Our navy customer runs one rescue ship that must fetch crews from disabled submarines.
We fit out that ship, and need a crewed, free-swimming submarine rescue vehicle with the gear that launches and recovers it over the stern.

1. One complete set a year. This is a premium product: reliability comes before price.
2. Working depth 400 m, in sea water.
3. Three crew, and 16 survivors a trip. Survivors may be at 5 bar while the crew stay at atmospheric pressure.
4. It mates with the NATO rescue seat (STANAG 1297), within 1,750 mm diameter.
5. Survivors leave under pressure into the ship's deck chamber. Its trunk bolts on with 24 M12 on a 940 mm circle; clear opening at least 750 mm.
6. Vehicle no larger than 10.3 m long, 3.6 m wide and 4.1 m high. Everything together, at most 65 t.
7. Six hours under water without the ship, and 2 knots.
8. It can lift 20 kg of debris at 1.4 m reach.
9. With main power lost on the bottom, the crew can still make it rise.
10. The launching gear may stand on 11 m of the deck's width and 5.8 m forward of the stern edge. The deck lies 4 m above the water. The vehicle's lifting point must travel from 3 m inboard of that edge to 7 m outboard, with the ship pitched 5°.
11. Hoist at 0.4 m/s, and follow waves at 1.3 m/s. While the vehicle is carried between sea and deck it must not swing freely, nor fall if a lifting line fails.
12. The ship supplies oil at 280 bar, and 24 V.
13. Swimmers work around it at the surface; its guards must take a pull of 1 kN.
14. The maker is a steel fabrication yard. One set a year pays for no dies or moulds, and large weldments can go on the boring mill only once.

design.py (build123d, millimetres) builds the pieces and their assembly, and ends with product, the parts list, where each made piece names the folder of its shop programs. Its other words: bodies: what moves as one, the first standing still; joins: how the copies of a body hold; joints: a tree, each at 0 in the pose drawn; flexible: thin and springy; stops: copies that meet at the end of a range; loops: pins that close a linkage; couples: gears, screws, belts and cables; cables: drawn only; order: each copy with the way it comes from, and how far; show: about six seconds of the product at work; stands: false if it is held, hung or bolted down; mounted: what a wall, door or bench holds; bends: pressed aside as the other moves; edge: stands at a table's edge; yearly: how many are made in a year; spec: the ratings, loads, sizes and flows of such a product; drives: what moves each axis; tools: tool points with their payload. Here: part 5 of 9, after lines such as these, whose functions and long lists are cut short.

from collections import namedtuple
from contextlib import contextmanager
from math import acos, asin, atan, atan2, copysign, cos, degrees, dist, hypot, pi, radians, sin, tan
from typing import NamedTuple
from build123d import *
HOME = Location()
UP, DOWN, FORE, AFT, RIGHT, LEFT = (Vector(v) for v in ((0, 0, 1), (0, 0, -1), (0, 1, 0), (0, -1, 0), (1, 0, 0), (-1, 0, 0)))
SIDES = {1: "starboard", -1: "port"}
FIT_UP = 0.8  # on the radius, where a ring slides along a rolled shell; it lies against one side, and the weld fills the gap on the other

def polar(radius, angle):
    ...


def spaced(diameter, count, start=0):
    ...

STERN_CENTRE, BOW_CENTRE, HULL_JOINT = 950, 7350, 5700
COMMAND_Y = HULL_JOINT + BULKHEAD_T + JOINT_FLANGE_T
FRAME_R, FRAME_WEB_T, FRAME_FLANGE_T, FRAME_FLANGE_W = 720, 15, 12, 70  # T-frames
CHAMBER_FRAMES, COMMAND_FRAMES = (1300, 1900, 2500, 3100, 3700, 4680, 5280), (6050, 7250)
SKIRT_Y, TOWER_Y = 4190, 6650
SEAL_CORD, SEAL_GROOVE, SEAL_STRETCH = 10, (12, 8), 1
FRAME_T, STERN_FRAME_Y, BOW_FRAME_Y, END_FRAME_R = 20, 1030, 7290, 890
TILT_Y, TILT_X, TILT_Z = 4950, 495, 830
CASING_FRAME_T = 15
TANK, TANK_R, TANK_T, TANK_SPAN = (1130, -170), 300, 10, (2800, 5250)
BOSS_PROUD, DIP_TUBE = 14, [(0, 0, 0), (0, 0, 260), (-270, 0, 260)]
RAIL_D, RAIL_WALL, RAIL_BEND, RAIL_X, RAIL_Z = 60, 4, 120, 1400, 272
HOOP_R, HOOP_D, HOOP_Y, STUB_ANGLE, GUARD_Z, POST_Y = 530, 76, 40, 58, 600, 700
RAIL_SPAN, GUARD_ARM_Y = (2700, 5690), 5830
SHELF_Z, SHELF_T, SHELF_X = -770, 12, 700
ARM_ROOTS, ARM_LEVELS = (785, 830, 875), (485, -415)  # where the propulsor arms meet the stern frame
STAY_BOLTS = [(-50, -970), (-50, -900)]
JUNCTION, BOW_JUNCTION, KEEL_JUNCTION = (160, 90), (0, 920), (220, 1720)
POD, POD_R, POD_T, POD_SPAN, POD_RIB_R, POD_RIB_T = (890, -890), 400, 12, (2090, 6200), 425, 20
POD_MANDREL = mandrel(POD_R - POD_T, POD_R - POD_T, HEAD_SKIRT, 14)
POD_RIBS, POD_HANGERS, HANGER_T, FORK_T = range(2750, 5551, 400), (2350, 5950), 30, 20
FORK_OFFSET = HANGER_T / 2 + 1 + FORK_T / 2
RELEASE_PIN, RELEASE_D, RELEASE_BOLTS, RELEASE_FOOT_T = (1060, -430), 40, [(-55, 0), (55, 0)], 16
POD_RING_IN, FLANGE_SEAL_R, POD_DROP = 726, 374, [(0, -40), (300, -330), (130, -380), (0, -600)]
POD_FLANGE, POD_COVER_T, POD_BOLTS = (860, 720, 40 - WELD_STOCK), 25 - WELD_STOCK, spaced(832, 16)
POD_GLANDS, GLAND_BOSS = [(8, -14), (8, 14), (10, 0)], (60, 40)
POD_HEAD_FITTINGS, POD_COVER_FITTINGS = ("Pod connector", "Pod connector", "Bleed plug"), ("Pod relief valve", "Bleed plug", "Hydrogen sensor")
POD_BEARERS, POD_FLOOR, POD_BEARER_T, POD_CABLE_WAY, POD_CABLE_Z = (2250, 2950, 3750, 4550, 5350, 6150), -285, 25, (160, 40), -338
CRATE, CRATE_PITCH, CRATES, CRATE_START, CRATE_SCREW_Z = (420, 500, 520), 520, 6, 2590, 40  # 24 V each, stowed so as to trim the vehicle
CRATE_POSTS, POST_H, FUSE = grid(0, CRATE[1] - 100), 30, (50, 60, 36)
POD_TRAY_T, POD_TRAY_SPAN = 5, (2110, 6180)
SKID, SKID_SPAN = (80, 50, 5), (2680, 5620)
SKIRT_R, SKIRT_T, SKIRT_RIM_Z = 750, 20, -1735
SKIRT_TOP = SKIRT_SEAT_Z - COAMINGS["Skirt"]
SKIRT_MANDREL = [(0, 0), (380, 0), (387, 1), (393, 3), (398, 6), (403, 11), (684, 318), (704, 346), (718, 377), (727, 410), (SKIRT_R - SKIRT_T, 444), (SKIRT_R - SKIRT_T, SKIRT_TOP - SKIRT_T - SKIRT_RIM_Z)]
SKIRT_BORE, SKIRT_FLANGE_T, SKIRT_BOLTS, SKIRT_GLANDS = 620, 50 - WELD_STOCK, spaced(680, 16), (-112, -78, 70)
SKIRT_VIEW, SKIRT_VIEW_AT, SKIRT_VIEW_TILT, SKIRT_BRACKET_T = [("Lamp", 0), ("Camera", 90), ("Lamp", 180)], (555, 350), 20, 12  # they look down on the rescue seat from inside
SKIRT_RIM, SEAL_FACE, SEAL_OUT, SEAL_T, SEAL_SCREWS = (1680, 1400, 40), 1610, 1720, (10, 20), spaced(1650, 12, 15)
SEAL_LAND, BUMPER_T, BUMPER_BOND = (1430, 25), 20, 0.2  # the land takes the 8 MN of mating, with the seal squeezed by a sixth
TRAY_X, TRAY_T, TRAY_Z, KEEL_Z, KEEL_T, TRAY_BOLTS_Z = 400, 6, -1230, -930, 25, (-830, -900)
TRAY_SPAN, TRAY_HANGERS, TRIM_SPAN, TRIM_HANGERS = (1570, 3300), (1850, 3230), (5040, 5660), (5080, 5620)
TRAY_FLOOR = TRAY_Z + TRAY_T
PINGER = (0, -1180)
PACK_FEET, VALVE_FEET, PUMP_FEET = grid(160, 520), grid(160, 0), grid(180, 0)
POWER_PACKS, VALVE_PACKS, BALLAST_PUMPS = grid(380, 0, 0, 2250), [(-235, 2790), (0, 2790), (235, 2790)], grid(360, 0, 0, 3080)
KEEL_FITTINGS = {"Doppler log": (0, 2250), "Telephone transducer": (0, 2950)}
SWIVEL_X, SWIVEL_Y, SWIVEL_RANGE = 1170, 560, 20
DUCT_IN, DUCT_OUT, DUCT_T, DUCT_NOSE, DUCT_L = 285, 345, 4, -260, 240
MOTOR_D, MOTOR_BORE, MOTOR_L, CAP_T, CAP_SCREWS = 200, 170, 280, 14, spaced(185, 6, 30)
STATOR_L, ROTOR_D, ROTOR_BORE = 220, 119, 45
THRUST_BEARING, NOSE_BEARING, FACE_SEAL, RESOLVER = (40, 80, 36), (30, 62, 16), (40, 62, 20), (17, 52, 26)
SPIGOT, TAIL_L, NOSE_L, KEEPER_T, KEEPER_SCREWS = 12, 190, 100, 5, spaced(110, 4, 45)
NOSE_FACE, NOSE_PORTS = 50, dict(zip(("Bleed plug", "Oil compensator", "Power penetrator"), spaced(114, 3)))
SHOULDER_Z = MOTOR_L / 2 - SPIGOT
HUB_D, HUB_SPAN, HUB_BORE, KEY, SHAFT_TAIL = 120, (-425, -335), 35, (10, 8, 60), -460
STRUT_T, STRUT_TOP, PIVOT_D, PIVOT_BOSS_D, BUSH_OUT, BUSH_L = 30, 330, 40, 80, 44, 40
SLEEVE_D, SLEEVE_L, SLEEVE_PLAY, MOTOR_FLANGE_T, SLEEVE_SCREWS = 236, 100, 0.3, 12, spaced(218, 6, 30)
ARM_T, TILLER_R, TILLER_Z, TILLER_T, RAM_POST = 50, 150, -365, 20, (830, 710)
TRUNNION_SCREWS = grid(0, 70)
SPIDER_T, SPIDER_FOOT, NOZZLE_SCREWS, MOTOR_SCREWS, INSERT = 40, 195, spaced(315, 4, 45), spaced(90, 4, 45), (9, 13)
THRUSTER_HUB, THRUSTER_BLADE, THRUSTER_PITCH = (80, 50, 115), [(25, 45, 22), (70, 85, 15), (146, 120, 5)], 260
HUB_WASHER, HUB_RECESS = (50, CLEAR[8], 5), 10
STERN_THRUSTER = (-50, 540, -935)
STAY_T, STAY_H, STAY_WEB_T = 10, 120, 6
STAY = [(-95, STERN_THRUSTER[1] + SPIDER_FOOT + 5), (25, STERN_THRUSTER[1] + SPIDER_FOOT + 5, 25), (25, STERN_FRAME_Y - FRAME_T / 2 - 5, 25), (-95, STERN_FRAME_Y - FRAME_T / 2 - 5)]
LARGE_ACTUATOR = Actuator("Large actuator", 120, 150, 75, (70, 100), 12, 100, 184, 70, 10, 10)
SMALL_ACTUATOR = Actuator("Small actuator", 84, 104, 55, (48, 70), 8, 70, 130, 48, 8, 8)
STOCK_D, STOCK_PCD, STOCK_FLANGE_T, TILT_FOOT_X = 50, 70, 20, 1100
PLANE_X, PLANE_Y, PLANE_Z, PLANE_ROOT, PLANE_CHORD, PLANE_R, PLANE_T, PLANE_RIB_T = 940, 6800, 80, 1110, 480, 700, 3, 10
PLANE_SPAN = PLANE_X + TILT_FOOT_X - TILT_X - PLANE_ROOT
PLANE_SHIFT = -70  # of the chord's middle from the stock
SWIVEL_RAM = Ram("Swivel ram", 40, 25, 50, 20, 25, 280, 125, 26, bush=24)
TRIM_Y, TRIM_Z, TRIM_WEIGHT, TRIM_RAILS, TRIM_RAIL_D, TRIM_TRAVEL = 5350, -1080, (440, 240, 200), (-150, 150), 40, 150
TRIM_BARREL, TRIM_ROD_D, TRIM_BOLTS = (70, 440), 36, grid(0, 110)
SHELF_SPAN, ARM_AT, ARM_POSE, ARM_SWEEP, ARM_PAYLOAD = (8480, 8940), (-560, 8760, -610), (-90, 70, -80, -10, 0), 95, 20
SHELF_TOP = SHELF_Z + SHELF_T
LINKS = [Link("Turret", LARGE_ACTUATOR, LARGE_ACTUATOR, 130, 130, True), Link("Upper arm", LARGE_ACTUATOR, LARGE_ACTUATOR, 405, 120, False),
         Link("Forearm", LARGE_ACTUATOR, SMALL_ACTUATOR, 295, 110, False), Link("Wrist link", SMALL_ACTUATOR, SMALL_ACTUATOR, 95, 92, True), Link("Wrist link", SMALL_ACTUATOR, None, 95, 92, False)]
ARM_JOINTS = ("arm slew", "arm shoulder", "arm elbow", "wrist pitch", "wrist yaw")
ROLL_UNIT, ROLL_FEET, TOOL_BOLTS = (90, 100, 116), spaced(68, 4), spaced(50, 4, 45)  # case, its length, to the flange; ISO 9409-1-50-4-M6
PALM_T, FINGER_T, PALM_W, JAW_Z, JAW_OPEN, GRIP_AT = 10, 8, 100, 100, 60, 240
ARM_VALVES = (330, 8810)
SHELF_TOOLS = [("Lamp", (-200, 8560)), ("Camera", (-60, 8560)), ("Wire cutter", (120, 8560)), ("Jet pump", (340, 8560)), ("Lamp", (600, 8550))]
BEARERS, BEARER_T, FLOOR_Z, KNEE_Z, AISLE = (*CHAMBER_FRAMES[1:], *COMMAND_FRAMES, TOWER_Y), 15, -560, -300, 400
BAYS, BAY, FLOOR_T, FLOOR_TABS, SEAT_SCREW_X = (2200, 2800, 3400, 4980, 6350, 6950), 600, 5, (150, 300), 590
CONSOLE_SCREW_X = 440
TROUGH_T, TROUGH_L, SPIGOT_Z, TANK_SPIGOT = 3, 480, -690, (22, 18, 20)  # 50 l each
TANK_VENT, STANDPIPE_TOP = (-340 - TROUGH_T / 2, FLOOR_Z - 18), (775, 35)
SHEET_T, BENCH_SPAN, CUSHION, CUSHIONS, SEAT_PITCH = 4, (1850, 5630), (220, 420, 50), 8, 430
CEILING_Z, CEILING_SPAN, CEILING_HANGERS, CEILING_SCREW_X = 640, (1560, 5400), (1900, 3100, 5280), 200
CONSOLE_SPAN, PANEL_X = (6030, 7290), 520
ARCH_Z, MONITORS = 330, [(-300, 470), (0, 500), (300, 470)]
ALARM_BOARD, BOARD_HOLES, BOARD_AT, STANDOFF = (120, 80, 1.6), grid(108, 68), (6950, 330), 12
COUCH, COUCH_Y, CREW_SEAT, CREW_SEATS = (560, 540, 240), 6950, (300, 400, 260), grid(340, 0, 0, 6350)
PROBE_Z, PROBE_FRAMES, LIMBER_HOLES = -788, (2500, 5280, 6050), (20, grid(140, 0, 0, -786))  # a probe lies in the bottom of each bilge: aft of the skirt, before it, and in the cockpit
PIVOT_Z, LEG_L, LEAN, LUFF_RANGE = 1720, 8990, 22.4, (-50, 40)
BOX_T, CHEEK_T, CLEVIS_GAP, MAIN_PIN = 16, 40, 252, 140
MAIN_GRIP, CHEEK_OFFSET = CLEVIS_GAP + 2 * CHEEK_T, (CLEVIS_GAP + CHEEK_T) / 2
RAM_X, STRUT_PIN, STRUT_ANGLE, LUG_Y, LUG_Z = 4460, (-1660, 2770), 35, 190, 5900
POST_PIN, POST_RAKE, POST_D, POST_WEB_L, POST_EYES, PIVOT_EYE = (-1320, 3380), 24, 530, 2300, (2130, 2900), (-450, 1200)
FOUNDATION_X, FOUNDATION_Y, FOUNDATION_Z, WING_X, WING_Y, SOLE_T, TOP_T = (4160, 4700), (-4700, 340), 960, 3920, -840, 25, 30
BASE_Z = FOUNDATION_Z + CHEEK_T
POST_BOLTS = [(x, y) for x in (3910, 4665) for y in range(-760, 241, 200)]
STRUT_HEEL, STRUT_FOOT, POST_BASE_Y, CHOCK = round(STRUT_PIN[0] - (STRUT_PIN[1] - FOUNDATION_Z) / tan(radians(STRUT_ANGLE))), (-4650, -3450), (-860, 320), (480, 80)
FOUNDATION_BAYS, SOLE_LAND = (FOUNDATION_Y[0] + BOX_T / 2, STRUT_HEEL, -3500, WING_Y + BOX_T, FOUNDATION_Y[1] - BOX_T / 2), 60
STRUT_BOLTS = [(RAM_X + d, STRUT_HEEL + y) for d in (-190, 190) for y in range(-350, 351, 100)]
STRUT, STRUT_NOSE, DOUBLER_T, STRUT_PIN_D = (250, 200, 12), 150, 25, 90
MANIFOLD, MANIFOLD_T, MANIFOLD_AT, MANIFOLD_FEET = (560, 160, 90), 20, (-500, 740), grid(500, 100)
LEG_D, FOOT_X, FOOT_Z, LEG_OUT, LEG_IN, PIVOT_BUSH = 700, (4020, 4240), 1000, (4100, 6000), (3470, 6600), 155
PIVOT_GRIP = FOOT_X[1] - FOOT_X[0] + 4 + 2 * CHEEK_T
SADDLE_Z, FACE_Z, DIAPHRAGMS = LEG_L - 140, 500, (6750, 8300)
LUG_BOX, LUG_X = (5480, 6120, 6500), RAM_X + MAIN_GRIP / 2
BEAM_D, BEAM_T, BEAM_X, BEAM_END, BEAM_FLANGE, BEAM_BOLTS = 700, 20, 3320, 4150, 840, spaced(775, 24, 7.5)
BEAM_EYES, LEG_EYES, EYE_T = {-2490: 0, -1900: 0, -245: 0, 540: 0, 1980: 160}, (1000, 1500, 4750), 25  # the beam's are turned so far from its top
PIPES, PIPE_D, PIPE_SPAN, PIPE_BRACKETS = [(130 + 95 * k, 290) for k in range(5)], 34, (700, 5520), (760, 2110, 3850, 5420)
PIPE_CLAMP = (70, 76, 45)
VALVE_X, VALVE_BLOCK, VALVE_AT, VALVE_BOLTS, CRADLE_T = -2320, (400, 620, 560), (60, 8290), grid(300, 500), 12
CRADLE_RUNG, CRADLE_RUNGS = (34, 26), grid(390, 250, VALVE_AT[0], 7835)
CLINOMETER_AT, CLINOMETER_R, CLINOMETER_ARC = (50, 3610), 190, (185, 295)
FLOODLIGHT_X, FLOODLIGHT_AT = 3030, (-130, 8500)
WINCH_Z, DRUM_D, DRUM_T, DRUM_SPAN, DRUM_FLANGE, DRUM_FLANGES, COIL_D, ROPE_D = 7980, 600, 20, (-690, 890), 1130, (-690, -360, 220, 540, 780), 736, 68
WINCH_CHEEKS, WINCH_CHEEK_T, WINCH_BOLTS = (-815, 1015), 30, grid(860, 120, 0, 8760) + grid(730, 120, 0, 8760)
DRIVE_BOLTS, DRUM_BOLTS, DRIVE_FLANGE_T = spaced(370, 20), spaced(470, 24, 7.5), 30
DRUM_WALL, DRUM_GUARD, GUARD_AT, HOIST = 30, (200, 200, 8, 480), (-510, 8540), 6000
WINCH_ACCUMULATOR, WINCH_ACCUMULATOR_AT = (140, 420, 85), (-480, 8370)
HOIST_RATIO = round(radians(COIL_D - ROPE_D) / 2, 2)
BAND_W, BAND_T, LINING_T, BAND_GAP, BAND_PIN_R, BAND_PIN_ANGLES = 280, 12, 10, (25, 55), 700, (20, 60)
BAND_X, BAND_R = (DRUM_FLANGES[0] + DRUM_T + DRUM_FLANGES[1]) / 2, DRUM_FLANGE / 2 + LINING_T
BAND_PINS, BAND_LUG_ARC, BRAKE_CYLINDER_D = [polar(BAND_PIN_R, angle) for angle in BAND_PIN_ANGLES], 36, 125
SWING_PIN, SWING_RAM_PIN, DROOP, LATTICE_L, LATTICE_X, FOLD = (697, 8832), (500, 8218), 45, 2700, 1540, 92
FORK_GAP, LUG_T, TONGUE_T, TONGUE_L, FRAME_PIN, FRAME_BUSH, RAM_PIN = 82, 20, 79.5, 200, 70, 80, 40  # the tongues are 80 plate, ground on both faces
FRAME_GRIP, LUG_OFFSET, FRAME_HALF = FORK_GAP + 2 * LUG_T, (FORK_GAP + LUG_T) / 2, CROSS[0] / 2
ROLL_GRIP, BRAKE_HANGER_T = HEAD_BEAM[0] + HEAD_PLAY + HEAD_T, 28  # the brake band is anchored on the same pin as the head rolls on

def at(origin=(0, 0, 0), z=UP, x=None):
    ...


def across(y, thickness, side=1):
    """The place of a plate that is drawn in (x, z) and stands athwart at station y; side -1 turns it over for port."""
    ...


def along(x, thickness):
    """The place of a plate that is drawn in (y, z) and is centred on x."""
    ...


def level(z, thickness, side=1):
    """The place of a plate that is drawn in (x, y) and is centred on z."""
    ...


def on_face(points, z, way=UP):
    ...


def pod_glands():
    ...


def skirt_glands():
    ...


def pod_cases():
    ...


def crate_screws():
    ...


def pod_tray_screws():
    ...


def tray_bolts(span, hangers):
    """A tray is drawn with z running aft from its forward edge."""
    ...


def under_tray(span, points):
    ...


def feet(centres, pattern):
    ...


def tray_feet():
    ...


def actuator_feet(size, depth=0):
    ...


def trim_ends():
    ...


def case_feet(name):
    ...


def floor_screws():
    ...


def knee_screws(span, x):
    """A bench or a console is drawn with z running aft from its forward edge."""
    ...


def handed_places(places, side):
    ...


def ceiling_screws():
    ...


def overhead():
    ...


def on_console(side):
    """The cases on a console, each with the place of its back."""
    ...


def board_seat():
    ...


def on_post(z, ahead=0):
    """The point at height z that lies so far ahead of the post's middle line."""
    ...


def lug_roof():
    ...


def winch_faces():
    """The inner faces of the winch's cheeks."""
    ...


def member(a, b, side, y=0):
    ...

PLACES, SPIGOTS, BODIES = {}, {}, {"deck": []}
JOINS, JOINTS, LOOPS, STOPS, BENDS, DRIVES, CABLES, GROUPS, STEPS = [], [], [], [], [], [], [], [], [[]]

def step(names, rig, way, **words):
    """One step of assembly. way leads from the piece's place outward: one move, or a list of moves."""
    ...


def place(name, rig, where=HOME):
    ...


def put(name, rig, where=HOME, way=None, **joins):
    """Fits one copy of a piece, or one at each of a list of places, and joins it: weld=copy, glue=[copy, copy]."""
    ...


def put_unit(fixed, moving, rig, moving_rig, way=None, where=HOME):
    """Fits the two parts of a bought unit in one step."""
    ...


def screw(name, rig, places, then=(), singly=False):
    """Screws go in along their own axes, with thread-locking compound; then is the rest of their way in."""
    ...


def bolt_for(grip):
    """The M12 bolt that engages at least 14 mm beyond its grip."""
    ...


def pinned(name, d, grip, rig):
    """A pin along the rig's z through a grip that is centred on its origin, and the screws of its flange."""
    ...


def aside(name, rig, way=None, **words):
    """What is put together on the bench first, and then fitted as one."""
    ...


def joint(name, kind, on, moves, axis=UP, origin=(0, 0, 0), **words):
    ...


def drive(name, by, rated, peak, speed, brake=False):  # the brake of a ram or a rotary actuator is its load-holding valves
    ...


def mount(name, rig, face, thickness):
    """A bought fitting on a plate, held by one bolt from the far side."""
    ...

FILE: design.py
def weld_stern_guards(hull, coaming, forks, outriggers):
    first = put("Stern hoop half", hull, at((0, HOOP_Y, 0), AFT, RIGHT), AFT * 100, weld=coaming)
    second = put("Stern hoop half", hull, at((0, HOOP_Y, 0), AFT, LEFT), AFT * 100, weld=[coaming, first])
    for side, name in SIDES.items():
        rail = put("Side rail", hull, at((side * RAIL_X, RAIL_SPAN[0], RAIL_Z), FORE), UP * 100, weld=outriggers[side])
        with aside(f"{name} stern guard", hull, RIGHT * side * 300):
            lower = put(f"{name.title()} lower guard", hull)
            post = put("Guard post", hull, Pos(side * RAIL_X, POST_Y, 0), UP * 100, weld=lower)
            upper = put(f"{name.title()} upper guard", hull, HOME, UP * 100, weld=post)
        JOINS.extend([a, b, "weld"] for a, b in ((upper, first), (upper, rail), (lower, second), (lower, forks[side])))


def fit_gland(rig, face, shell, name, dip=False, kind="Gland boss", then=()):
    """Welds a boss in, and gives the step that screws its fitting in; then is the rest of their way in."""
    way = [Plane(face).z_dir * 60, *then] if then else Plane(face).z_dir * 60
    boss = put(kind, rig, face * Pos(0, 0, BOSS_PROUD - GLAND_BOSS[1]), way, weld=shell)
    if dip:
        put("Dip tube", rig, Pos(0, 0, GLAND_BOSS[1] - BOSS_PROUD - TANK_T), UP * 300, weld=boss)
    return lambda: put(name, rig, face * Pos(0, 0, BOSS_PROUD), way)


def fit_pod(hull, side):
    pod = hull.moved(Pos(side * POD[0], 0, POD[1]))
    start, end = POD_SPAN
    face = end + POD_FLANGE[2]
    with aside(f"{SIDES[side]} pod", hull, [Vector(side * x, 0, z) for x, z in POD_DROP]):
        shell = put("Pod shell", pod, at((0, start, 0), FORE))
        for y in sorted((*POD_BEARERS, *POD_RIBS)):
            name, thickness, sunk = ("Pod bearer", POD_BEARER_T, 0) if y in POD_BEARERS else ("Pod ring", POD_RIB_T, FIT_UP)
            put(name, pod, Pos(0, 0, -sunk) * across(y, thickness), FORE * (end - y + 50), weld=shell)
        ribs = put("Pod rib", pod, [across(y, POD_RIB_T, side) for y in POD_RIBS], FORE * 3600, weld=shell)
        for y, way in zip(POD_HANGERS, (AFT, FORE)):
            put("Pod hanger", pod, across(y, HANGER_T, side), way * 400, weld=shell)
        for out in (DOWN, RIGHT * side):
            put("Pod skid", pod, at(out * (POD_RIB_R + SKID[1] / 2) + FORE * SKID_SPAN[0], FORE, out), out * 60, weld=ribs)
        nose = pod.moved(at((0, start - POD_MANDREL[-1][1], 0), FORE, LEFT))
        head = put("Pod head", nose, HOME, DOWN * 100, weld=shell)
        glands = [fit_gland(nose, spot, head, name, kind="Power gland boss" if name == "Pod connector" else "Gland boss") for spot, name in zip(pod_glands(), POD_HEAD_FITTINGS)]
        flange = put("Pod flange", pod, at((0, end, 0), FORE, RIGHT), FORE * 60, weld=shell)
        for gland in glands:
            gland()
        tray = pod.moved(at((0, POD_TRAY_SPAN[1], POD_FLOOR), AFT, RIGHT))
        with aside(f"{SIDES[side]} battery", pod, FORE * 4300):
            put("Battery tray", tray)
            put("Battery crate", pod, [Pos(0, CRATE_START + k * CRATE_PITCH, POD_FLOOR + POD_TRAY_T) for k in range(CRATES)], UP * 150)
            screw("Bolt M12x20", tray, crate_screws())
            fit_cases(tray, pod_cases(), thickness=POD_TRAY_T)
            for name, k in (("Traction fuse", 0), ("Instrument fuse", CRATES - 1)):
                put(name, pod, Pos(0, CRATE_START + k * CRATE_PITCH + CRATE_POSTS[0][1], POD_FLOOR + POD_TRAY_T + CRATE[2] + POST_H), UP * 30)
        screw("Bolt M12x20", tray, pod_tray_screws(), [DOWN * 200])
        put("Flange O-ring", pod, at((0, face - SEAL_GROOVE[1] + SEAL_CORD / 2, 0), FORE, RIGHT), FORE * 60, press=flange)
        with aside(f"{SIDES[side]} pod cover", pod, FORE * 60):
            rim = put("Pod cover ring", pod, at((0, face, 0), FORE, RIGHT))
            cover = pod.moved(at((0, face + POD_COVER_T + POD_MANDREL[-1][1], 0), AFT, RIGHT))
            dome = put("Pod head", cover, HOME, DOWN * 60, weld=rim)
            for gland in [fit_gland(cover, spot, dome, name) for spot, name in zip(pod_glands(), POD_COVER_FITTINGS)]:
                gland()
        screw("Cap screw M10x35", pod.moved(at((0, face, 0), FORE, RIGHT)), on_face(POD_BOLTS, POD_COVER_T))
    for y, way in zip(POD_HANGERS, (AFT, FORE)):
        seat = hull.moved(at(Vector(side * RELEASE_PIN[0], y, RELEASE_PIN[1]) + way * (FORK_OFFSET + FORK_T / 2), way, RIGHT))
        put("Pod release", seat, HOME, UP * 85)
        screw("Bolt M12x35", seat, on_face(RELEASE_BOLTS, RELEASE_FOOT_T))


def fit_skirt(hull, flange):
    skirt = hull.moved(at((0, SKIRT_Y, SKIRT_TOP - SKIRT_T), DOWN, RIGHT))
    rim_z = SKIRT_MANDREL[-1][1]
    face = rim_z + SKIRT_RIM[2]
    put("Flange O-ring", skirt, Pos(0, 0, SEAL_CORD / 2 - SEAL_GROOVE[1] - SKIRT_T), UP * 700, press=flange)
    with aside("skirt", skirt, UP * 500):
        shell = put("Skirt", skirt)
        rim = put("Skirt rim", skirt, Pos(0, 0, rim_z), UP * 60, weld=shell)
        put("Skirt land", skirt, Pos(0, 0, face), UP * 60, weld=rim)
        brackets = [skirt.moved(Rot(0, 0, -angle) * across(0, SKIRT_BRACKET_T)) for _, angle in SKIRT_VIEW]
        for bracket in brackets:
            put("Skirt bracket", bracket, HOME, Vector(-50, 50, 0), weld=shell)
        for valve in [fit_gland(skirt, spot, shell, name) for spot, name in zip(skirt_glands(), ("Flood valve", "Skirt ejector", "Penetrator"))]:
            valve()
        for bracket, (name, _) in zip(brackets, SKIRT_VIEW):
            mount(name, bracket, Pos(*SKIRT_VIEW_AT, SKIRT_BRACKET_T) * Rot(0, 0, SKIRT_VIEW_TILT), SKIRT_BRACKET_T)
        bumper = put("Skirt bumper", skirt, Pos(0, 0, face - BUMPER_T), UP * 60, glue=rim)
        put("Skirt bumper", skirt, Pos(0, 0, face), UP * 60, glue=bumper)
        back = put("Skirt seal back", skirt, Pos(0, 0, face), UP * 60)
        put("Skirt seal face", skirt, Pos(0, 0, face + SEAL_T[0]), UP * 60, glue=back)
        put("Seal clamp ring", skirt, Pos(0, 0, face + SEAL_T[0]), UP * 60)
        screw("Button screw M8x30", skirt, on_face(SEAL_SCREWS, face + SEAL_T[0] + 6))
    screw("Bolt M16x50", skirt, on_face(SKIRT_BOLTS, 0))

def fit_machinery(hull):
    tray = hull.moved(at((0, TRAY_SPAN[1], 0), AFT, RIGHT))
    with aside("machinery tray", hull, DOWN * 700):
        pan = put("Machinery tray", tray)
        put("Tray end", hull, across(TRAY_SPAN[0] + 5, 10), AFT * 50, weld=pan)
        mount("Pinger locator", hull, at((PINGER[0], TRAY_SPAN[0], PINGER[1]), AFT), 10)
        mount("Junction box", hull, Pos(*KEEL_JUNCTION, TRAY_FLOOR), TRAY_T)
        for name, spot in KEEL_FITTINGS.items():
            mount(name, tray, under_tray(TRAY_SPAN, [spot])[0], TRAY_T)
        for name, centres in (("Power pack", POWER_PACKS), ("Valve pack", VALVE_PACKS), ("Ballast pump", BALLAST_PUMPS)):
            put(name, hull, on_face(centres, TRAY_FLOOR), UP * 500)
        screw(bolt_for(TRAY_T), tray, under_tray(TRAY_SPAN, tray_feet()))
    screw(bolt_for(TRAY_T), tray, tray_bolts(TRAY_SPAN, TRAY_HANGERS))


def fit_ram(size, label, base, base_pin, tip, tip_pin, axis, way, **words):
    """A ram between a pin on one body and a pin on another, all given in the base's frame."""
    reach = Vector(tip_pin) - Vector(base_pin)
    frame = at(base_pin, reach.cross(axis), reach)
    tube, rod = base.moved(frame, f"{label} barrel"), base.moved(frame * Pos(reach.length, 0, 0), f"{label} rod")
    pair = [place(f"{size.name} barrel", tube), place(f"{size.name} rod", rod)]
    if size.bush:
        with aside(label, base, way):
            step(pair, base, None)
            for rig, eye in zip((tube, rod), pair):
                put("Eye bush", rig, across(0, size.eye_w), FORE * 40, press=eye)
    else:
        step(pair, base, way, **words)
    slack = round(size.closed - reach.length, 2)
    joint(f"{label} pivot", "hinge", base, tube, FORE)
    joint(f"{label} stroke", "slide", tube, rod, RIGHT, range=[slack, slack + size.stroke])
    LOOPS.append({"between": [rod.body, tip.body], "at": rod.point(), "axis": rod.way(FORE)})
    return pair


def fit_propulsor(hull, side):
    label, half = SIDES[side], MOTOR_L / 2
    upper, lower = ARM_LEVELS[0] - ARM_T / 2, ARM_LEVELS[1] + ARM_T / 2
    eye = TILLER_Z + TILLER_T
    put("Propulsor arm", hull, level(ARM_LEVELS[0], ARM_T, side), AFT * 60)
    with aside(f"{label} lower arm", hull, AFT * 60):
        arm = put("Propulsor arm", hull, level(ARM_LEVELS[1], ARM_T, side))
        put("Ram post", hull, Pos(side * RAM_POST[0], RAM_POST[1], lower), UP * 60, weld=arm)
    screw("Bolt M16x50", hull, [at((side * x, STERN_FRAME_Y + FRAME_T / 2, z), FORE) for x in ARM_ROOTS for z in ARM_LEVELS], singly=True)

    unit = hull.moved(at((side * SWIVEL_X, SWIVEL_Y, 0), FORE, UP), f"{label} propulsor")
    rotor = unit.moved(body=f"{label} propeller")
    tail, nose = unit.moved(Pos(0, 0, -half)), unit.moved(at((0, 0, half), DOWN, RIGHT))
    with aside(f"{label} propulsor", unit, DOWN * 1200):
        with aside(f"{label} duct", unit):
            skin = put("Duct skin", unit, at((0, 0, DUCT_NOSE - DUCT_T), DOWN, RIGHT))
            put("Duct liner", unit, at((0, 0, DUCT_NOSE), DOWN), UP * 300, weld=skin)
        sleeve = put("Motor sleeve", unit, Pos(0, 0, -SLEEVE_L / 2), UP * 100)
        bosses = []
        for way, name in ((1, "Upper"), (-1, "Lower")):
            strut = put("Motor strut", unit, at((0, -way * STRUT_T / 2, 0), FORE * way, UP), RIGHT * way * 100, weld=[sleeve, skin])
            bosses.append(put(f"{name} pivot boss", unit, at((way * STRUT_TOP, 0, 0), RIGHT * way), RIGHT * way * 100, weld=strut))
        put("Tiller", unit, at((TILLER_Z, 0, 0), RIGHT, UP), LEFT * 100, weld=bosses[1])
        for way, face, boss in zip((RIGHT, LEFT), (upper - 2, lower + 2), bosses):
            put("Swivel bush", unit, at((face, 0, 0), way), way * 60, press=boss)
        housing = put("Motor housing", unit, HOME, UP * 250)
        screw("Button screw M8x30", unit, on_face(SLEEVE_SCREWS, SLEEVE_L / 2 + MOTOR_FLANGE_T))
        stator = put("Motor stator", unit, Pos(0, 0, -STATOR_L / 2), UP * 320, glue=housing)
        with aside(f"{label} rotor", unit, DOWN * 700):
            shaft = put("Propeller shaft", rotor)
            put("Bearing keeper", tail, Pos(0, 0, SPIGOT), DOWN * 350)
            seat = Pos(0, 0, -SHOULDER_Z - THRUST_BEARING[2])
            outer, inner = put_unit("Thrust bearing outer ring", "Thrust bearing inner ring", unit.moved(seat), rotor.moved(seat), DOWN * 350)
            put("Circlip 40", rotor, seat * Pos(0, 0, -1.8), DOWN * 350)
            with aside(f"{label} tail cap", unit, DOWN * 350):
                cap = put("Motor tail cap", tail)
                put("Face seal", tail, Pos(0, 0, -TAIL_L), DOWN * 40, press=cap)
                put("Cap O-ring", tail, Pos(0, 0, 6), UP * 30)
            screw("Cap screw M6x25", tail, on_face(KEEPER_SCREWS, SPIGOT + KEEPER_T))
            magnets = put("Motor rotor", rotor, Pos(0, 0, -STATOR_L / 2), UP * 350, glue=shaft)
            JOINS.append([inner, shaft, "press"])
        screw("Cap screw M6x25", tail, on_face(CAP_SCREWS, -CAP_T, DOWN))
        seat = Pos(0, 0, SHOULDER_Z)
        outer, inner = put_unit("Nose bearing outer ring", "Nose bearing inner ring", unit.moved(seat), rotor.moved(seat), UP * 80)
        put("Resolver rotor", rotor, seat * Pos(0, 0, NOSE_BEARING[2] + 2), UP * 50, glue=shaft)
        with aside(f"{label} nose cap", unit, UP * 80):
            cap = put("Motor nose cap", nose)
            put("Resolver stator", unit, seat * Pos(0, 0, NOSE_BEARING[2] + 3), DOWN * 60, glue=cap)
            put("Cap O-ring", nose, Pos(0, 0, 6), UP * 30)
            for name, spot in NOSE_PORTS.items():
                put(name, nose, at((*spot, -NOSE_FACE), DOWN), DOWN * 110)
            put("Penetrator", nose, at((0, 0, -NOSE_L), DOWN), DOWN * 60)
        JOINS.extend([[inner, shaft, "press"], [outer, cap, "glue"]])  # the ring finds its place, and retaining compound keeps it there
        screw("Cap screw M6x25", nose, on_face(CAP_SCREWS, -CAP_T, DOWN))
        put("Shaft key", rotor, at((HUB_BORE / 2 - 5, 0, sum(HUB_SPAN) / 2), RIGHT, UP), RIGHT * 30)
        put("Main propeller", rotor, Pos(0, 0, sum(HUB_SPAN) / 2), DOWN * 250)
        put("Propeller washer", rotor, Pos(0, 0, HUB_SPAN[0] - 6), DOWN * 120)
        put("Propeller nut", rotor, at((0, 0, HUB_SPAN[0] - 6), DOWN), DOWN * 120)
    for way, z in zip((UP, DOWN), ARM_LEVELS):
        face = hull.moved(at(Vector(side * SWIVEL_X, SWIVEL_Y, z) + way * ARM_T / 2, -way, RIGHT))
        put("Swivel trunnion", face, HOME, DOWN * 100)
        screw("Button screw M8x30", face, on_face(TRUNNION_SCREWS, -10, DOWN))
    pins = (side * RAM_POST[0], RAM_POST[1]), (side * SWIVEL_X, SWIVEL_Y + TILLER_R)
    middle = eye + SWIVEL_RAM.eye_w / 2 + 0.25
    ram = fit_ram(SWIVEL_RAM, f"{label} swivel ram", hull, (*pins[0], middle), unit, (*pins[1], middle), UP * side, [UP * 60, FORE * 100])
    put("Shoulder screw", hull, Pos(*pins[0], eye), UP * 60)
    put("Shoulder screw", hull.moved(body=unit.body), Pos(*pins[1], eye), [UP * 60, FORE * 200, RIGHT * side * 600])
    joint(f"{label} swivel", "hinge", hull, unit, RIGHT, range=[-SWIVEL_RANGE, SWIVEL_RANGE])
    joint(f"{label} propeller", "hinge", unit, rotor)
    drive(f"{label} swivel", ram, 1500, 2000, 10, brake=True)
    drive(f"{label} propeller", [stator, magnets], 100, 200, 4200)


def fit_thruster(label, rig, way, plate_t):
    rotor = rig.moved(body=f"{label} propeller")
    with aside(label, rig, way):
        put("Thruster spider", rig, Pos(0, 0, -SPIDER_T / 2))
        motor = put_unit("Thruster motor", "Thruster motor shaft", rig, rotor, DOWN * 160)
        screw("Cap screw M8x55", rig, on_face(MOTOR_SCREWS, SPIDER_T / 2))
        with aside(f"{label} nozzle", rig, UP * 120):
            nozzle = put("Thruster nozzle", rig)
            put("Nozzle insert", rig, on_face(NOZZLE_SCREWS, SPIDER_T / 2, DOWN), DOWN * 20, press=nozzle)
        screw("Cap screw M8x55", rig, on_face(NOZZLE_SCREWS, -SPIDER_T / 2, DOWN))
        put("Thruster propeller", rotor, HOME, UP * 140)
        put("Hub washer", rotor, Pos(0, 0, THRUSTER_HUB[2] - HUB_RECESS), UP * 80)
        screw("Cap screw M8x20", rotor, [Pos(0, 0, THRUSTER_HUB[2] - HUB_RECESS + HUB_WASHER[2])])
    screw(f"Cap screw M10x{plate_t + 15}", rig, [at((x, SPIDER_FOOT + plate_t, 0), FORE) for x in (-STOCK_PCD / 2, STOCK_PCD / 2)])
    joint(label, "hinge", rig, rotor)
    drive(label, motor, 35, 40, 8400)


def fit_stern_thruster(hull):
    x, y, z = STERN_THRUSTER
    with aside("thruster stay", hull, DOWN * 200):
        stay = put("Thruster stay", hull, Pos(0, 0, z - STAY_H / 2))
        for way in (UP, DOWN):
            put("Stay web", hull, level(z + way.Z * (STAY_H + STAY_WEB_T) / 2, STAY_WEB_T), way * 30, weld=stay)
    screw(bolt_for(STAY_T), hull, [at((u, STAY[-1][1] - STAY_T / 2, v), AFT) for u, v in STAY_BOLTS])
    fit_thruster("stern thruster", hull.moved(at((x, y, z), LEFT, UP)), AFT * 300, STAY_T)


def fit_actuator(size, label, rig, plate_t, limits, way, rated, speed, pose=0):
    """A rotary actuator bolted by its foot to a plate; gives the rig that it turns."""
    output = rig.moved(Rot(0, 0, pose), label)
    pair = put_unit(f"{size.name} case", f"{size.name} output", rig, output, way)
    screw("Cap screw M8x20" if size is SMALL_ACTUATOR else bolt_for(plate_t), rig, actuator_feet(size, plate_t))
    joint(label, "hinge", rig, output, range=limits)
    drive(label, pair, rated, 1.2 * rated, speed, brake=True)
    return output


def fit_tilt_actuator(hull, side):
    rig = hull.moved(at((side * TILT_X, TILT_Y, TILT_Z), RIGHT * side, UP * side))
    return fit_actuator(LARGE_ACTUATOR, f"{SIDES[side]} thruster tilt", rig, CASING_FRAME_T, sorted((0, -90 * side)), FORE * 300, 700, 20)


def fit_tilt_thruster(tilt, side):
    face, end = LARGE_ACTUATOR.span / 2, TILT_FOOT_X - TILT_X
    with aside(f"{SIDES[side]} tilt stock", tilt, UP * 500):
        stock = put("Tilt stock", tilt, Pos(0, 0, face))
        put("Stock flange", tilt, Pos(0, 0, face), DOWN * 40, weld=stock)
        put("Stock flange", tilt, Pos(0, 0, end - STOCK_FLANGE_T), UP * 40, weld=stock)
    screw("Cap screw M10x35", tilt, on_face(spaced(STOCK_PCD, 4), face + STOCK_FLANGE_T), [UP * 300])
    fit_thruster(f"{SIDES[side]} thruster", tilt.moved(at((0, 0, end + SPIDER_FOOT), RIGHT * side, AFT * side)), AFT * 300, STOCK_FLANGE_T)


def fit_plane(hull, side):
    rig = hull.moved(at((side * PLANE_X, PLANE_Y, PLANE_Z), RIGHT * side, UP * side))
    plane = fit_actuator(LARGE_ACTUATOR, f"{SIDES[side]} plane", rig, FRAME_T, [-25, 25], UP * 300, 700, 20)
    face, root = LARGE_ACTUATOR.span / 2, PLANE_ROOT - PLANE_X
    foil = plane.moved(at((0, -PLANE_SHIFT, root), UP, AFT))
    with aside(f"{SIDES[side]} plane", plane, UP * 300):
        stock = put("Tilt stock", plane, Pos(0, 0, face))
        put("Stock flange", plane, Pos(0, 0, face), DOWN * 40, weld=stock)
        ribs = put("Plane rib", foil, [HOME, Pos(0, 0, PLANE_SPAN - PLANE_RIB_T)], UP * 450, weld=stock)
        for turn in (0, 180):
            put("Plane skin", foil.moved(Rot(0, 0, turn)), HOME, FORE * 60, weld=ribs)
    screw("Cap screw M10x35", plane, on_face(spaced(STOCK_PCD, 4), face + STOCK_FLANGE_T), singly=True)


def fit_trim(hull):
    tray = hull.moved(at((0, TRIM_SPAN[1], 0), AFT, RIGHT))
    fixed = hull.moved(at((0, TRIM_Y, TRIM_Z), RIGHT, FORE))
    weight = fixed.moved(body="trim weight")
    with aside("trim tray", hull, DOWN * 700):
        put("Trim tray", tray)
        with aside("trim weight", hull, UP * 500):
            mass = put("Trim weight", weight, Pos(0, 0, -TRIM_WEIGHT[2] / 2))
            for way in (UP, DOWN):
                put("Trim bush", weight, on_face([(y, 0) for y in TRIM_RAILS], way.Z * TRIM_WEIGHT[2] / 2, way), way * 60, press=mass)
            cylinder = put_unit("Trim cylinder rod", "Trim cylinder barrel", fixed, weight, UP * 600)
            screw("Bolt M12x35", weight, on_face(TRIM_BOLTS, TRIM_WEIGHT[2] / 2 + 12))
            put("Trim rail", fixed, [Pos(y, 0, 0) for y in TRIM_RAILS], UP * 600)
        screw(bolt_for(TRAY_T), tray, trim_ends())
    screw(bolt_for(TRAY_T), tray, tray_bolts(TRIM_SPAN, TRIM_HANGERS))
    joint("roll trim", "slide", fixed, weight, range=[-TRIM_TRAVEL, TRIM_TRAVEL])
    drive("roll trim", cylinder, 8000, 16000, 30, brake=True)


def fit_arm_joint(k, size, rig, plate_t):
    pose = ARM_POSE[k]
    return fit_actuator(size, ARM_JOINTS[k], rig, plate_t, [-ARM_SWEEP - pose, ARM_SWEEP - pose], FORE * 150, 700 if size is LARGE_ACTUATOR else 200, 30, pose)


def fit_wrist_roll(wrist, plate_t):
    hand = wrist.moved(body="wrist roll")
    pair = put_unit("Wrist roll case", "Wrist roll output", wrist, hand, UP * 100)
    screw("Cap screw M8x20", wrist, on_face(ROLL_FEET, -plate_t, DOWN))
    joint("wrist roll", "hinge", wrist, hand, range=[-170, 170])
    drive("wrist roll", pair, 150, 180, 45, brake=True)
    return hand


def fit_arm(hull):
    """Each link gets the next actuator on the bench, and then goes onto the one before."""
    put("Valve pack", hull, Pos(*ARM_VALVES, SHELF_TOP), UP * 60)
    screw(bolt_for(SHELF_T), hull, on_face(feet([ARM_VALVES], VALVE_FEET), SHELF_Z, DOWN))
    turning = fit_arm_joint(0, LARGE_ACTUATOR, hull.moved(Pos(*ARM_AT)), FRAME_T)
    for k, link in enumerate(LINKS, 1):
        size, t = link.on, link.on.link_t
        tip = turning.moved(Pos(0, link.length + (link.carries.foot if link.carries else 0), 0) * Rot(0, 90 * link.crossed * (1 if size is LARGE_ACTUATOR else -1), 0))
        with aside(f"arm link {k}", turning, FORE * 120):
            web = put(f"{link.name} web", turning, across(link.length - t / 2, t))
            for way in (UP, DOWN):
                put(f"{link.name} cheek", turning, level(way.Z * (size.span + t) / 2, t), way * 40, weld=web)
            following = fit_arm_joint(k, link.carries, tip, t) if link.carries else fit_wrist_roll(tip.moved(at(z=FORE, x=UP)), t)
        screw("Cap screw M10x25" if size is LARGE_ACTUATOR else "Cap screw M8x20", turning, [spot for way in (UP, DOWN) for spot in on_face(spaced(size.circle, 4), way.Z * (size.span / 2 + t), way)])
        turning = following
    hand = turning
    palm = hand.moved(at((0, 0, ROLL_UNIT[2]), AFT, RIGHT))
    fixed = put("Fixed jaw", palm, Pos(0, 0, -PALM_W / 2), FORE * 60)
    screw("Cap screw M6x25", hand, on_face(TOOL_BOLTS, ROLL_UNIT[2] + PALM_T))
    jaw = fit_actuator(SMALL_ACTUATOR, "jaw", palm.moved(at((0, JAW_Z, 0), UP, AFT)), PALM_T, [-JAW_OPEN, 0], FORE * 150, 200, 45)
    for way, z in ((UP, SMALL_ACTUATOR.span / 2), (DOWN, -SMALL_ACTUATOR.span / 2 - FINGER_T)):
        put("Jaw finger", jaw, at((0, 0, z), UP, FORE), way * 60)
        screw("Cap screw M8x20", jaw, on_face(spaced(SMALL_ACTUATOR.circle, 4), way.Z * (SMALL_ACTUATOR.span / 2 + FINGER_T), way))
    for name, spot in SHELF_TOOLS:
        mount(name, hull, Pos(*spot, SHELF_TOP), SHELF_T)
    return {"on": fixed, "at": palm.point((-30, GRIP_AT, 0)), "payload_kg": ARM_PAYLOAD}


def fit_cases(rig, cases, then=(), thickness=SHEET_T, whole_way=False):
    for name, back in cases:
        out = Plane(back).z_dir * 40
        put(name, rig, back, [out, *then] if whole_way else out)
        screw("Button screw M8x16", rig, [back * at((*foot, -thickness), DOWN) for foot in case_feet(name)], then)


def fit_probes(hull, frames):
    for y in frames:
        way = FORE if y < HULL_JOINT else AFT
        back = at(Vector(0, y, PROBE_Z) - way * FRAME_WEB_T / 2, -way, RIGHT)
        put("Leak probe", hull, back, [-way * 60, UP * 600, FORE * (HULL_JOINT - y) + way * 400])
        screw("Button screw M8x30", hull, [back * at((*foot, -FRAME_WEB_T), DOWN) for foot in case_feet("Leak probe")], [way * 40, UP * 600])


def standpipe_frame(y):
    """The frame that the vent hose of the tank at y rises beside."""
    return min(CHAMBER_FRAMES + COMMAND_FRAMES, key=lambda frame: abs(frame - y + 1))


def fit_floor(hull, bays, open_end):
    for y in bays:
        bay = hull.moved(Pos(0, y, 0))
        with aside(f"ballast tank at {y}", hull, [UP * 560, FORE * (open_end - y + copysign(400, open_end - y))]):
            tank = put("Ballast tank", bay, across(0, TROUGH_L))
            SPIGOTS[y, "vent"] = put("Tank spigot", bay, at((TANK_VENT[0], 0, TANK_VENT[1]), LEFT), LEFT * 30, weld=tank)
            ends = []
            for way, name, last in ((AFT, "aft", y == BAYS[0]), (FORE, "fore", y == BAYS[-1])):
                ends.append(put("Ballast tank end", bay, across(way.Y * (TROUGH_L - TROUGH_T) / 2, TROUGH_T), UP * 200, weld=tank))
                if last:  # the drain
                    drain = at(way * TROUGH_L / 2 + UP * (SPIGOT_Z + 3), way)
                    put("Gland boss", bay, drain, way * 30, weld=ends[-1])
                    put("Bleed plug", bay, drain * Pos(0, 0, GLAND_BOSS[1]), way * 30)
                else:
                    SPIGOTS[y, name] = put("Tank spigot", bay, at(way * TROUGH_L / 2 + UP * SPIGOT_Z, way), way * 30, weld=ends[-1])
            floor = put("Floor plate", bay, Pos(0, 0, FLOOR_Z), UP * 40, weld=[tank, *ends])
        screw("Button screw M8x16", bay, on_face(floor_screws(), FLOOR_Z + FLOOR_T), [UP * 450])
        yield floor


def fit_chamber(hull):
    fit_probes(hull, PROBE_FRAMES[:2])
    list(fit_floor(hull, BAYS[:4], HULL_JOINT))
    length = HULL_JOINT - BENCH_SPAN[0] + 100
    for side, end in zip(SIDES, BENCH_SPAN[::-1]):
        sheet = hull.moved(at((0, BENCH_SPAN[1], 0), AFT, RIGHT))
        seat = put("Bench", hull, at((0, end, 0), AFT * side, RIGHT * side), [UP * 80 + LEFT * side * 60, FORE * length])
        screw("Button screw M8x16", sheet, handed_places(knee_screws(BENCH_SPAN, SEAT_SCREW_X), side))
        put("Seat cushion", hull, [Pos(side * (AISLE + 100), BENCH_SPAN[1] - SEAT_PITCH * (k + 0.5), KNEE_Z + SHEET_T) for k in range(CUSHIONS)], [UP * 100, FORE * length], glue=seat)
    sheet = hull.moved(at((0, CEILING_SPAN[1], 0), AFT, RIGHT))
    with aside("ceiling", hull, [DOWN * 200, FORE * length]):
        put("Ceiling tray", sheet)
        fit_cases(sheet, overhead())
    screw("Button screw M8x16", sheet, ceiling_screws(), [AFT * 400])


def fit_command(hull):
    fit_probes(hull, PROBE_FRAMES[2:])
    aft_floor, fore_floor = fit_floor(hull, BAYS[4:], COMMAND_Y)
    fit_cases(hull, [("Monitor", at((x, COMMAND_FRAMES[1] - SHEET_T / 2, z), AFT, RIGHT)) for x, z in MONITORS], [DOWN * 400, AFT * 1700], whole_way=True)
    sheet = hull.moved(at((0, CONSOLE_SPAN[1], 0), AFT, RIGHT))
    for side, name in SIDES.items():
        with aside(f"{name} console", hull, [UP * 5, AFT * 110, LEFT * side * 400, AFT * 1600]):
            put(f"{name.title()} console", sheet)
            fit_cases(sheet, on_console(side))
            if side > 0:
                seat = sheet.moved(board_seat())
                put("Board standoff", seat, on_face(BOARD_HOLES, 0), UP * 20)
                screw("Cap screw M3x8", seat, on_face(BOARD_HOLES, -SHEET_T, DOWN))
                put("Alarm board", seat, Pos(0, 0, STANDOFF), UP * 20)
                screw("Cap screw M3x8", seat, on_face(BOARD_HOLES, STANDOFF + ALARM_BOARD[2]))
        screw("Button screw M8x16", sheet, handed_places(knee_screws(CONSOLE_SPAN, CONSOLE_SCREW_X), side), [LEFT * side * 350])
    put("Pilot couch", hull, Pos(0, COUCH_Y, FLOOR_Z + FLOOR_T), [UP * 100, AFT * 1600], glue=fore_floor)
    put("Crew seat", hull, on_face(CREW_SEATS, FLOOR_Z + FLOOR_T), [UP * 100, AFT * 1000], glue=aft_floor)


def pairs(x, offset, thickness, place=HOME):
    """The two plates of a clevis that is centred on x."""
    return [Pos(x + d * offset, 0, 0) * place * along(0, thickness) for d in (-1, 1)]


def fit_foundation(deck, side):
    label, (x0, x1), y1 = SIDES[side], FOUNDATION_X, FOUNDATION_Y[1]
    with aside(f"{label} foundation", deck, UP * 100):
        sole = put("Foundation sole", deck, level(SOLE_T / 2, SOLE_T, side))
        put("Foundation diaphragm", deck, [across(y, BOX_T, side) for y in FOUNDATION_BAYS], UP * 50, weld=sole)
        webs = put("Foundation web", deck, [along(side * x, BOX_T) for x in (x0 + BOX_T / 2, x1 - BOX_T / 2)], UP * 1000, weld=sole)
        put("Wing diaphragm", deck, [across(y, BOX_T, side) for y in (WING_Y + BOX_T / 2, y1 - BOX_T / 2)], UP * 1000, weld=sole)
        wing = put("Wing web", deck, along(side * (WING_X + BOX_T / 2), BOX_T), LEFT * side * 100, weld=sole)
        table = put("Foundation top", deck, level(FOUNDATION_Z - TOP_T / 2, TOP_T, side), UP * 50, weld=[*webs, wing])
    face = deck.moved(at((side * WING_X, *MANIFOLD_AT), LEFT * side, FORE))
    put("Hose manifold", face, HOME, UP * 60)
    screw(bolt_for(MANIFOLD_T), face, on_face(MANIFOLD_FEET, MANIFOLD_T), [UP * 300])
    with aside(f"{label} post", deck, UP * 100):
        base = put("Post base", deck, level(BASE_Z - CHEEK_T / 2, CHEEK_T, side))
        webs = put("Post web", deck, [Pos(0, *on_post(BASE_Z, d * (POST_D / 2 - 30) - BOX_T / 2)) * Rot(POST_RAKE, 0, 0) * across(BOX_T / 2, BOX_T, side) for d in (-1, 1)], UP * 50, weld=base)
        _, outer = put("Starboard post cheek", deck, pairs(side * RAM_X, CHEEK_OFFSET, CHEEK_T), UP * 2400, weld=[base, *webs])[::side]
        inner, _ = put("Pivot cheek", deck, pairs(side * sum(FOOT_X) / 2, (PIVOT_GRIP - CHEEK_T) / 2, CHEEK_T), FORE * 1100, weld=base)[::side]
        for cheek, x, spots, out in ((outer, RAM_X + MAIN_GRIP / 2, [on_post(z) for z in POST_EYES], side), (inner, (sum(FOOT_X) - PIVOT_GRIP) / 2, [PIVOT_EYE], -side)):
            put("Pad eye", deck, [at((side * x, *spot), FORE, UP * out) for spot in spots], RIGHT * out * 50, weld=cheek)
    top = deck.moved(at((side * RAM_X, *STRUT_PIN), (0, *polar(-1, STRUT_ANGLE)), (0, *polar(1, STRUT_ANGLE - 90))))
    with aside(f"{label} strut", deck, AFT * 600):
        foot = put("Strut foot", deck, level(BASE_Z - CHEEK_T / 2, CHEEK_T, side))
        strut = put("Strut", top, Pos(0, 0, -STRUT_NOSE), LEFT * 100, weld=foot)
        put("Strut gusset", deck, pairs(side * RAM_X, (STRUT[1] + LUG_T) / 2, LUG_T), UP * 900, weld=[foot, strut])
        for way in (FORE, AFT):
            put("Strut doubler", top, at(way * STRUT[1] / 2, way), way * 50, weld=strut)
    pinned("Strut pin", STRUT_PIN_D, MAIN_GRIP, deck.moved(at((side * RAM_X, *STRUT_PIN), RIGHT * side, FORE)))
    screw("Bolt M24x65", deck, [Pos(side * x, y, BASE_Z) for x, y in POST_BOLTS + STRUT_BOLTS])
    put("Shear chock", deck, [at((side * RAM_X, y, FOUNDATION_Z), UP, way) for y, way in ((STRUT_FOOT[0], LEFT), (STRUT_FOOT[1], RIGHT), (POST_BASE_Y[0], LEFT))], UP * 50, weld=table)
    return sole


def inner_side(frame, side):
    """On a leg's sloping inner side: z up the leg, x toward the middle."""
    return frame.moved(member((FOOT_X[0], FOOT_Z), LEG_IN, side) * Rot(0, 0, 180))


def fit_leg(frame, side):
    out = RIGHT * side
    with aside(f"{SIDES[side]} leg", frame, UP * 700):
        back = put("Lower leg face", frame, across((LEG_D + BOX_T) / 2, BOX_T, side))
        top = put("Upper leg face", frame, across((LEG_D + BOX_T) / 2, BOX_T, side), UP * 50, weld=back)
        slopes = [put(f"Lower {name} leg side", frame.moved(member((x, FOOT_Z), knee, side)), at(z=LEFT * way, x=UP), AFT * 50 * side, weld=back)
                  for name, x, knee, way in (("outer", FOOT_X[1], LEG_OUT, 1), ("inner", FOOT_X[0], LEG_IN, -1))]
        outer, inner = (put(f"Upper {name} leg side", frame, along(side * x, BOX_T), AFT * 50, weld=top) for name, x in (("outer", LEG_OUT[0] - BOX_T / 2), ("inner", LEG_IN[0] + BOX_T / 2)))
        put("Leg diaphragm", frame, [level(z, BOX_T, side) for z in DIAPHRAGMS], AFT * 750, weld=[outer, inner])
        cheeks = put("Leg foot", frame, pairs(side * sum(FOOT_X) / 2, (FOOT_X[1] - FOOT_X[0] - CHEEK_T) / 2, CHEEK_T), DOWN * 100, weld=back)
        front = put("Lower leg face", frame, across(-(LEG_D + BOX_T) / 2, BOX_T, side), AFT * 50, weld=[*slopes, *cheeks])
        put("Upper leg face", frame, across(-(LEG_D + BOX_T) / 2, BOX_T, side), AFT * 50, weld=[outer, inner, front])
        stub = put("Beam stub", frame, at((side * BEAM_X, 0, LEG_L), out), UP * 400, weld=[outer, inner])
        put("Beam end", frame, at((side * (BEAM_END - BOX_T), 0, LEG_L), out), out * 50, weld=stub)
        put("Stub flange", frame, at((side * BEAM_X, 0, LEG_L), out, FORE), -out * 60, weld=stub)
        walls = [put("Lug box side", frame, across(way * (LEG_D + BOX_T) / 2, BOX_T, side), out * 50, weld=face) for way, face in ((1, back), (-1, front))]
        put("Lug cheek", frame, pairs(side * RAM_X, CHEEK_OFFSET, CHEEK_T), DOWN * 700, weld=walls)
        slope = Vector(side * lug_roof().X, 0, lug_roof().Z)
        put("Lug box roof", frame, at((side * LEG_OUT[0], 0, LUG_BOX[2]), FORE.cross(slope) * side, slope), out * 700, weld=walls)
        rack = inner_side(frame, side)
        put("Pad eye", rack, [at((0, side * 250, z), FORE, UP) for z in LEG_EYES], RIGHT * 50, weld=slopes[1])
        put("Pad eye", frame, at((side * LEG_IN[0], -250, LEG_IN[1] + 350), FORE, UP * -side), -out * 50, weld=inner)
        if side < 0:
            brackets = put("Pipe bracket", rack, [Pos(0, 0, z) for z in PIPE_BRACKETS], RIGHT * 50, weld=slopes[1])
            for spot in PIPES:
                clamps = [put("Pipe clamp", rack, Pos(*spot, z - PIPE_CLAMP[2]), DOWN * 50, weld=bracket) for z, bracket in zip(PIPE_BRACKETS, brackets)]
                put("Leg pipe", rack, Pos(*spot, PIPE_SPAN[0]), DOWN * (PIPE_SPAN[1] + 1000), clamp=clamps)
            put("Clinometer", rack, at((0, *CLINOMETER_AT), RIGHT, FORE), RIGHT * 50, glue=slopes[1])
        for x, way, cheek in zip(sorted(side * x for x in FOOT_X), (RIGHT, LEFT), cheeks):
            put("Pivot bush", frame, at((x, 0, 0), way), -way * 60, press=cheek)

def fit_crossbeam(frame):
    with aside("crossbeam", frame, UP * 2000):
        beam = {-1: put("Crossbeam half", frame, at((0, 0, LEG_L), LEFT, FORE))}
        beam[1] = put("Crossbeam half", frame, at((0, 0, LEG_L), RIGHT, FORE), RIGHT * 50, weld=beam[-1])
        cradle = put("Valve cradle", frame, pairs(VALVE_X, (VALVE_BLOCK[2] + CRADLE_T) / 2, CRADLE_T), DOWN * 200, weld=beam[-1])
        put("Cradle rung", frame, [at((VALVE_X - VALVE_BLOCK[2] / 2, y, z), RIGHT) for y, z in CRADLE_RUNGS], DOWN * 350, weld=cradle)
        put("Brake hanger", frame, pairs(BAND_X, (ROLL_GRIP - BRAKE_HANGER_T) / 2, BRAKE_HANGER_T), Vector(0, 100, -100), weld=beam[-1])
        put("Floodlight bracket", frame, along(FLOODLIGHT_X, CRADLE_T), DOWN * 100, weld=beam[1])
        for side, cheek in zip((-1, 1), WINCH_CHEEKS):
            put("Frame hanger", frame, pairs(side * LATTICE_X, LUG_OFFSET, LUG_T), Vector(0, 100, -97), weld=beam[side])
            put("Winch bracket", frame, along(cheek + side * WINCH_CHEEK_T, WINCH_CHEEK_T), DOWN * 300, weld=beam[side])
            put("Pad eye", frame, [Pos(x, 0, LEG_L) * Rot(LEAN + turn, 0, 0) * Pos(0, 0, BEAM_D / 2) * across(0, EYE_T) for x, turn in BEAM_EYES.items() if x * side > 0], RIGHT * 50, weld=beam[side])
            put("Beam flange", frame, at((side * (BEAM_X - CHEEK_T), 0, LEG_L), RIGHT * side, FORE), RIGHT * side * 60, weld=beam[side])
    for side in SIDES:
        screw("Bolt M20x70", frame.moved(at((side * (BEAM_X - CHEEK_T), 0, LEG_L), LEFT * side, FORE)), on_face(BEAM_BOLTS, 0), singly=True)
    valves = frame.moved(at((VALVE_X - VALVE_BLOCK[2] / 2, *VALVE_AT), RIGHT, FORE))
    put("Frame valve block", valves, HOME, LEFT * 600)
    screw("Bolt M12x35", valves, on_face(VALVE_BOLTS, -CRADLE_T, DOWN) + on_face(VALVE_BOLTS, VALVE_BLOCK[2] + CRADLE_T))
    mount("Floodlight", frame, at((FLOODLIGHT_X - CRADLE_T / 2, *FLOODLIGHT_AT), LEFT, FORE), CRADLE_T)


def fit_winch(frame):
    axis = frame.moved(at((0, 0, WINCH_Z), RIGHT, FORE))
    drum = axis.moved(body="drum")
    with aside("winch", frame, DOWN * 600):
        tube = put("Drum barrel", drum, Pos(0, 0, DRUM_SPAN[0]))
        inner = put("Drum flange", drum, [Pos(0, 0, z) for z in DRUM_FLANGES[1:4]], UP * 1300, weld=tube)
        for name, start, end, way, flange in (("brake", 0, 0, DOWN, inner[0]), ("end", 3, 4, UP, inner[2])):
            rim = put(f"Drum {name} rim", drum, Pos(0, 0, DRUM_FLANGES[start] + DRUM_T), way * 400, weld=flange)
            put("Drum flange", drum, Pos(0, 0, DRUM_FLANGES[end]), way * 50, weld=[tube, rim])
        for end, way in zip(DRUM_SPAN, (UP, DOWN)):
            put("Drum drive disc", drum, at((0, 0, end), way, RIGHT), -way * 60, weld=tube)
        for name, k in (("Lift rope coil", 1), ("Rope tail coil", 2)):
            rope = place(name, drum, Pos(0, 0, DRUM_FLANGES[k] + DRUM_T))
            step([rope], drum, None, in_place="wound")
            JOINS.append([rope, tube, "linked"])
        band = axis.moved(Pos(0, 0, BAND_X))
        with aside("brake band", band, DOWN * 400):
            start = Rot(0, 0, BAND_GAP[1]) * Pos(0, 0, -BAND_W / 2)
            strap = put("Brake band", band, start)
            for angle, way in zip(BAND_PIN_ANGLES, (UP, DOWN)):
                spoke = Vector(*polar(1, angle))
                put("Band lug", band, [at(UP * d * LUG_OFFSET - way * LUG_T / 2, way, spoke) for d in (-1, 1)], spoke * 100, weld=strap)
            put("Brake lining", band, start, UP * 300, glue=strap)
        tight, slack = (Vector(*spot) for spot in BAND_PINS)
        put("Brake cylinder", band, at(tight, (slack - tight).cross(UP), slack - tight), (tight + slack).normalized() * 300)
        pinned("Frame pin", FRAME_PIN, FRAME_GRIP, band.moved(at(slack, UP, slack)))
        for x, face, end, way in zip(WINCH_CHEEKS, winch_faces(), DRUM_SPAN, (-1, 1)):
            seat = at((0, 0, face), DOWN * way, RIGHT)
            motor = put_unit("Winch drive case", "Winch drive hub", axis.moved(seat), drum.moved(seat), DOWN * 600)
            screw("Bolt M20x70", drum, on_face(DRUM_BOLTS, end + way * DRIVE_FLANGE_T, UP * way))
            cheek = put("Winch drive cheek", frame, along(x, WINCH_CHEEK_T), RIGHT * way * 350)
            put("Drum guard", frame, at((x - way * WINCH_CHEEK_T / 2, *GUARD_AT), LEFT * way, UP), AFT * 300, weld=cheek)
            screw("Bolt M24x65", axis, on_face(DRIVE_BOLTS, x + way * WINCH_CHEEK_T / 2, UP * way))
        mount("Winch accumulator", frame, at((WINCH_CHEEKS[1] + WINCH_CHEEK_T / 2, *WINCH_ACCUMULATOR_AT), RIGHT, (0, *polar(1, LEAN))), WINCH_CHEEK_T)
    for x, way in zip(WINCH_CHEEKS, (-1, 1)):
        for y, z in WINCH_BOLTS:
            screw("Bolt M24x65", frame, [at((x + way * 1.5 * WINCH_CHEEK_T, y, z), RIGHT * way)], [RIGHT * way * 30, FORE * copysign(500, y)])
    pinned("Roll pin", FRAME_PIN, ROLL_GRIP, band.moved(at(tight, DOWN, RIGHT)))
    joint("winch", "hinge", frame, drum, range=[0, round(HOIST / HOIST_RATIO)], after=LAUNCHED)
    drive("winch", motor, 2 * 95000, 2 * 110000, 260, brake=True)
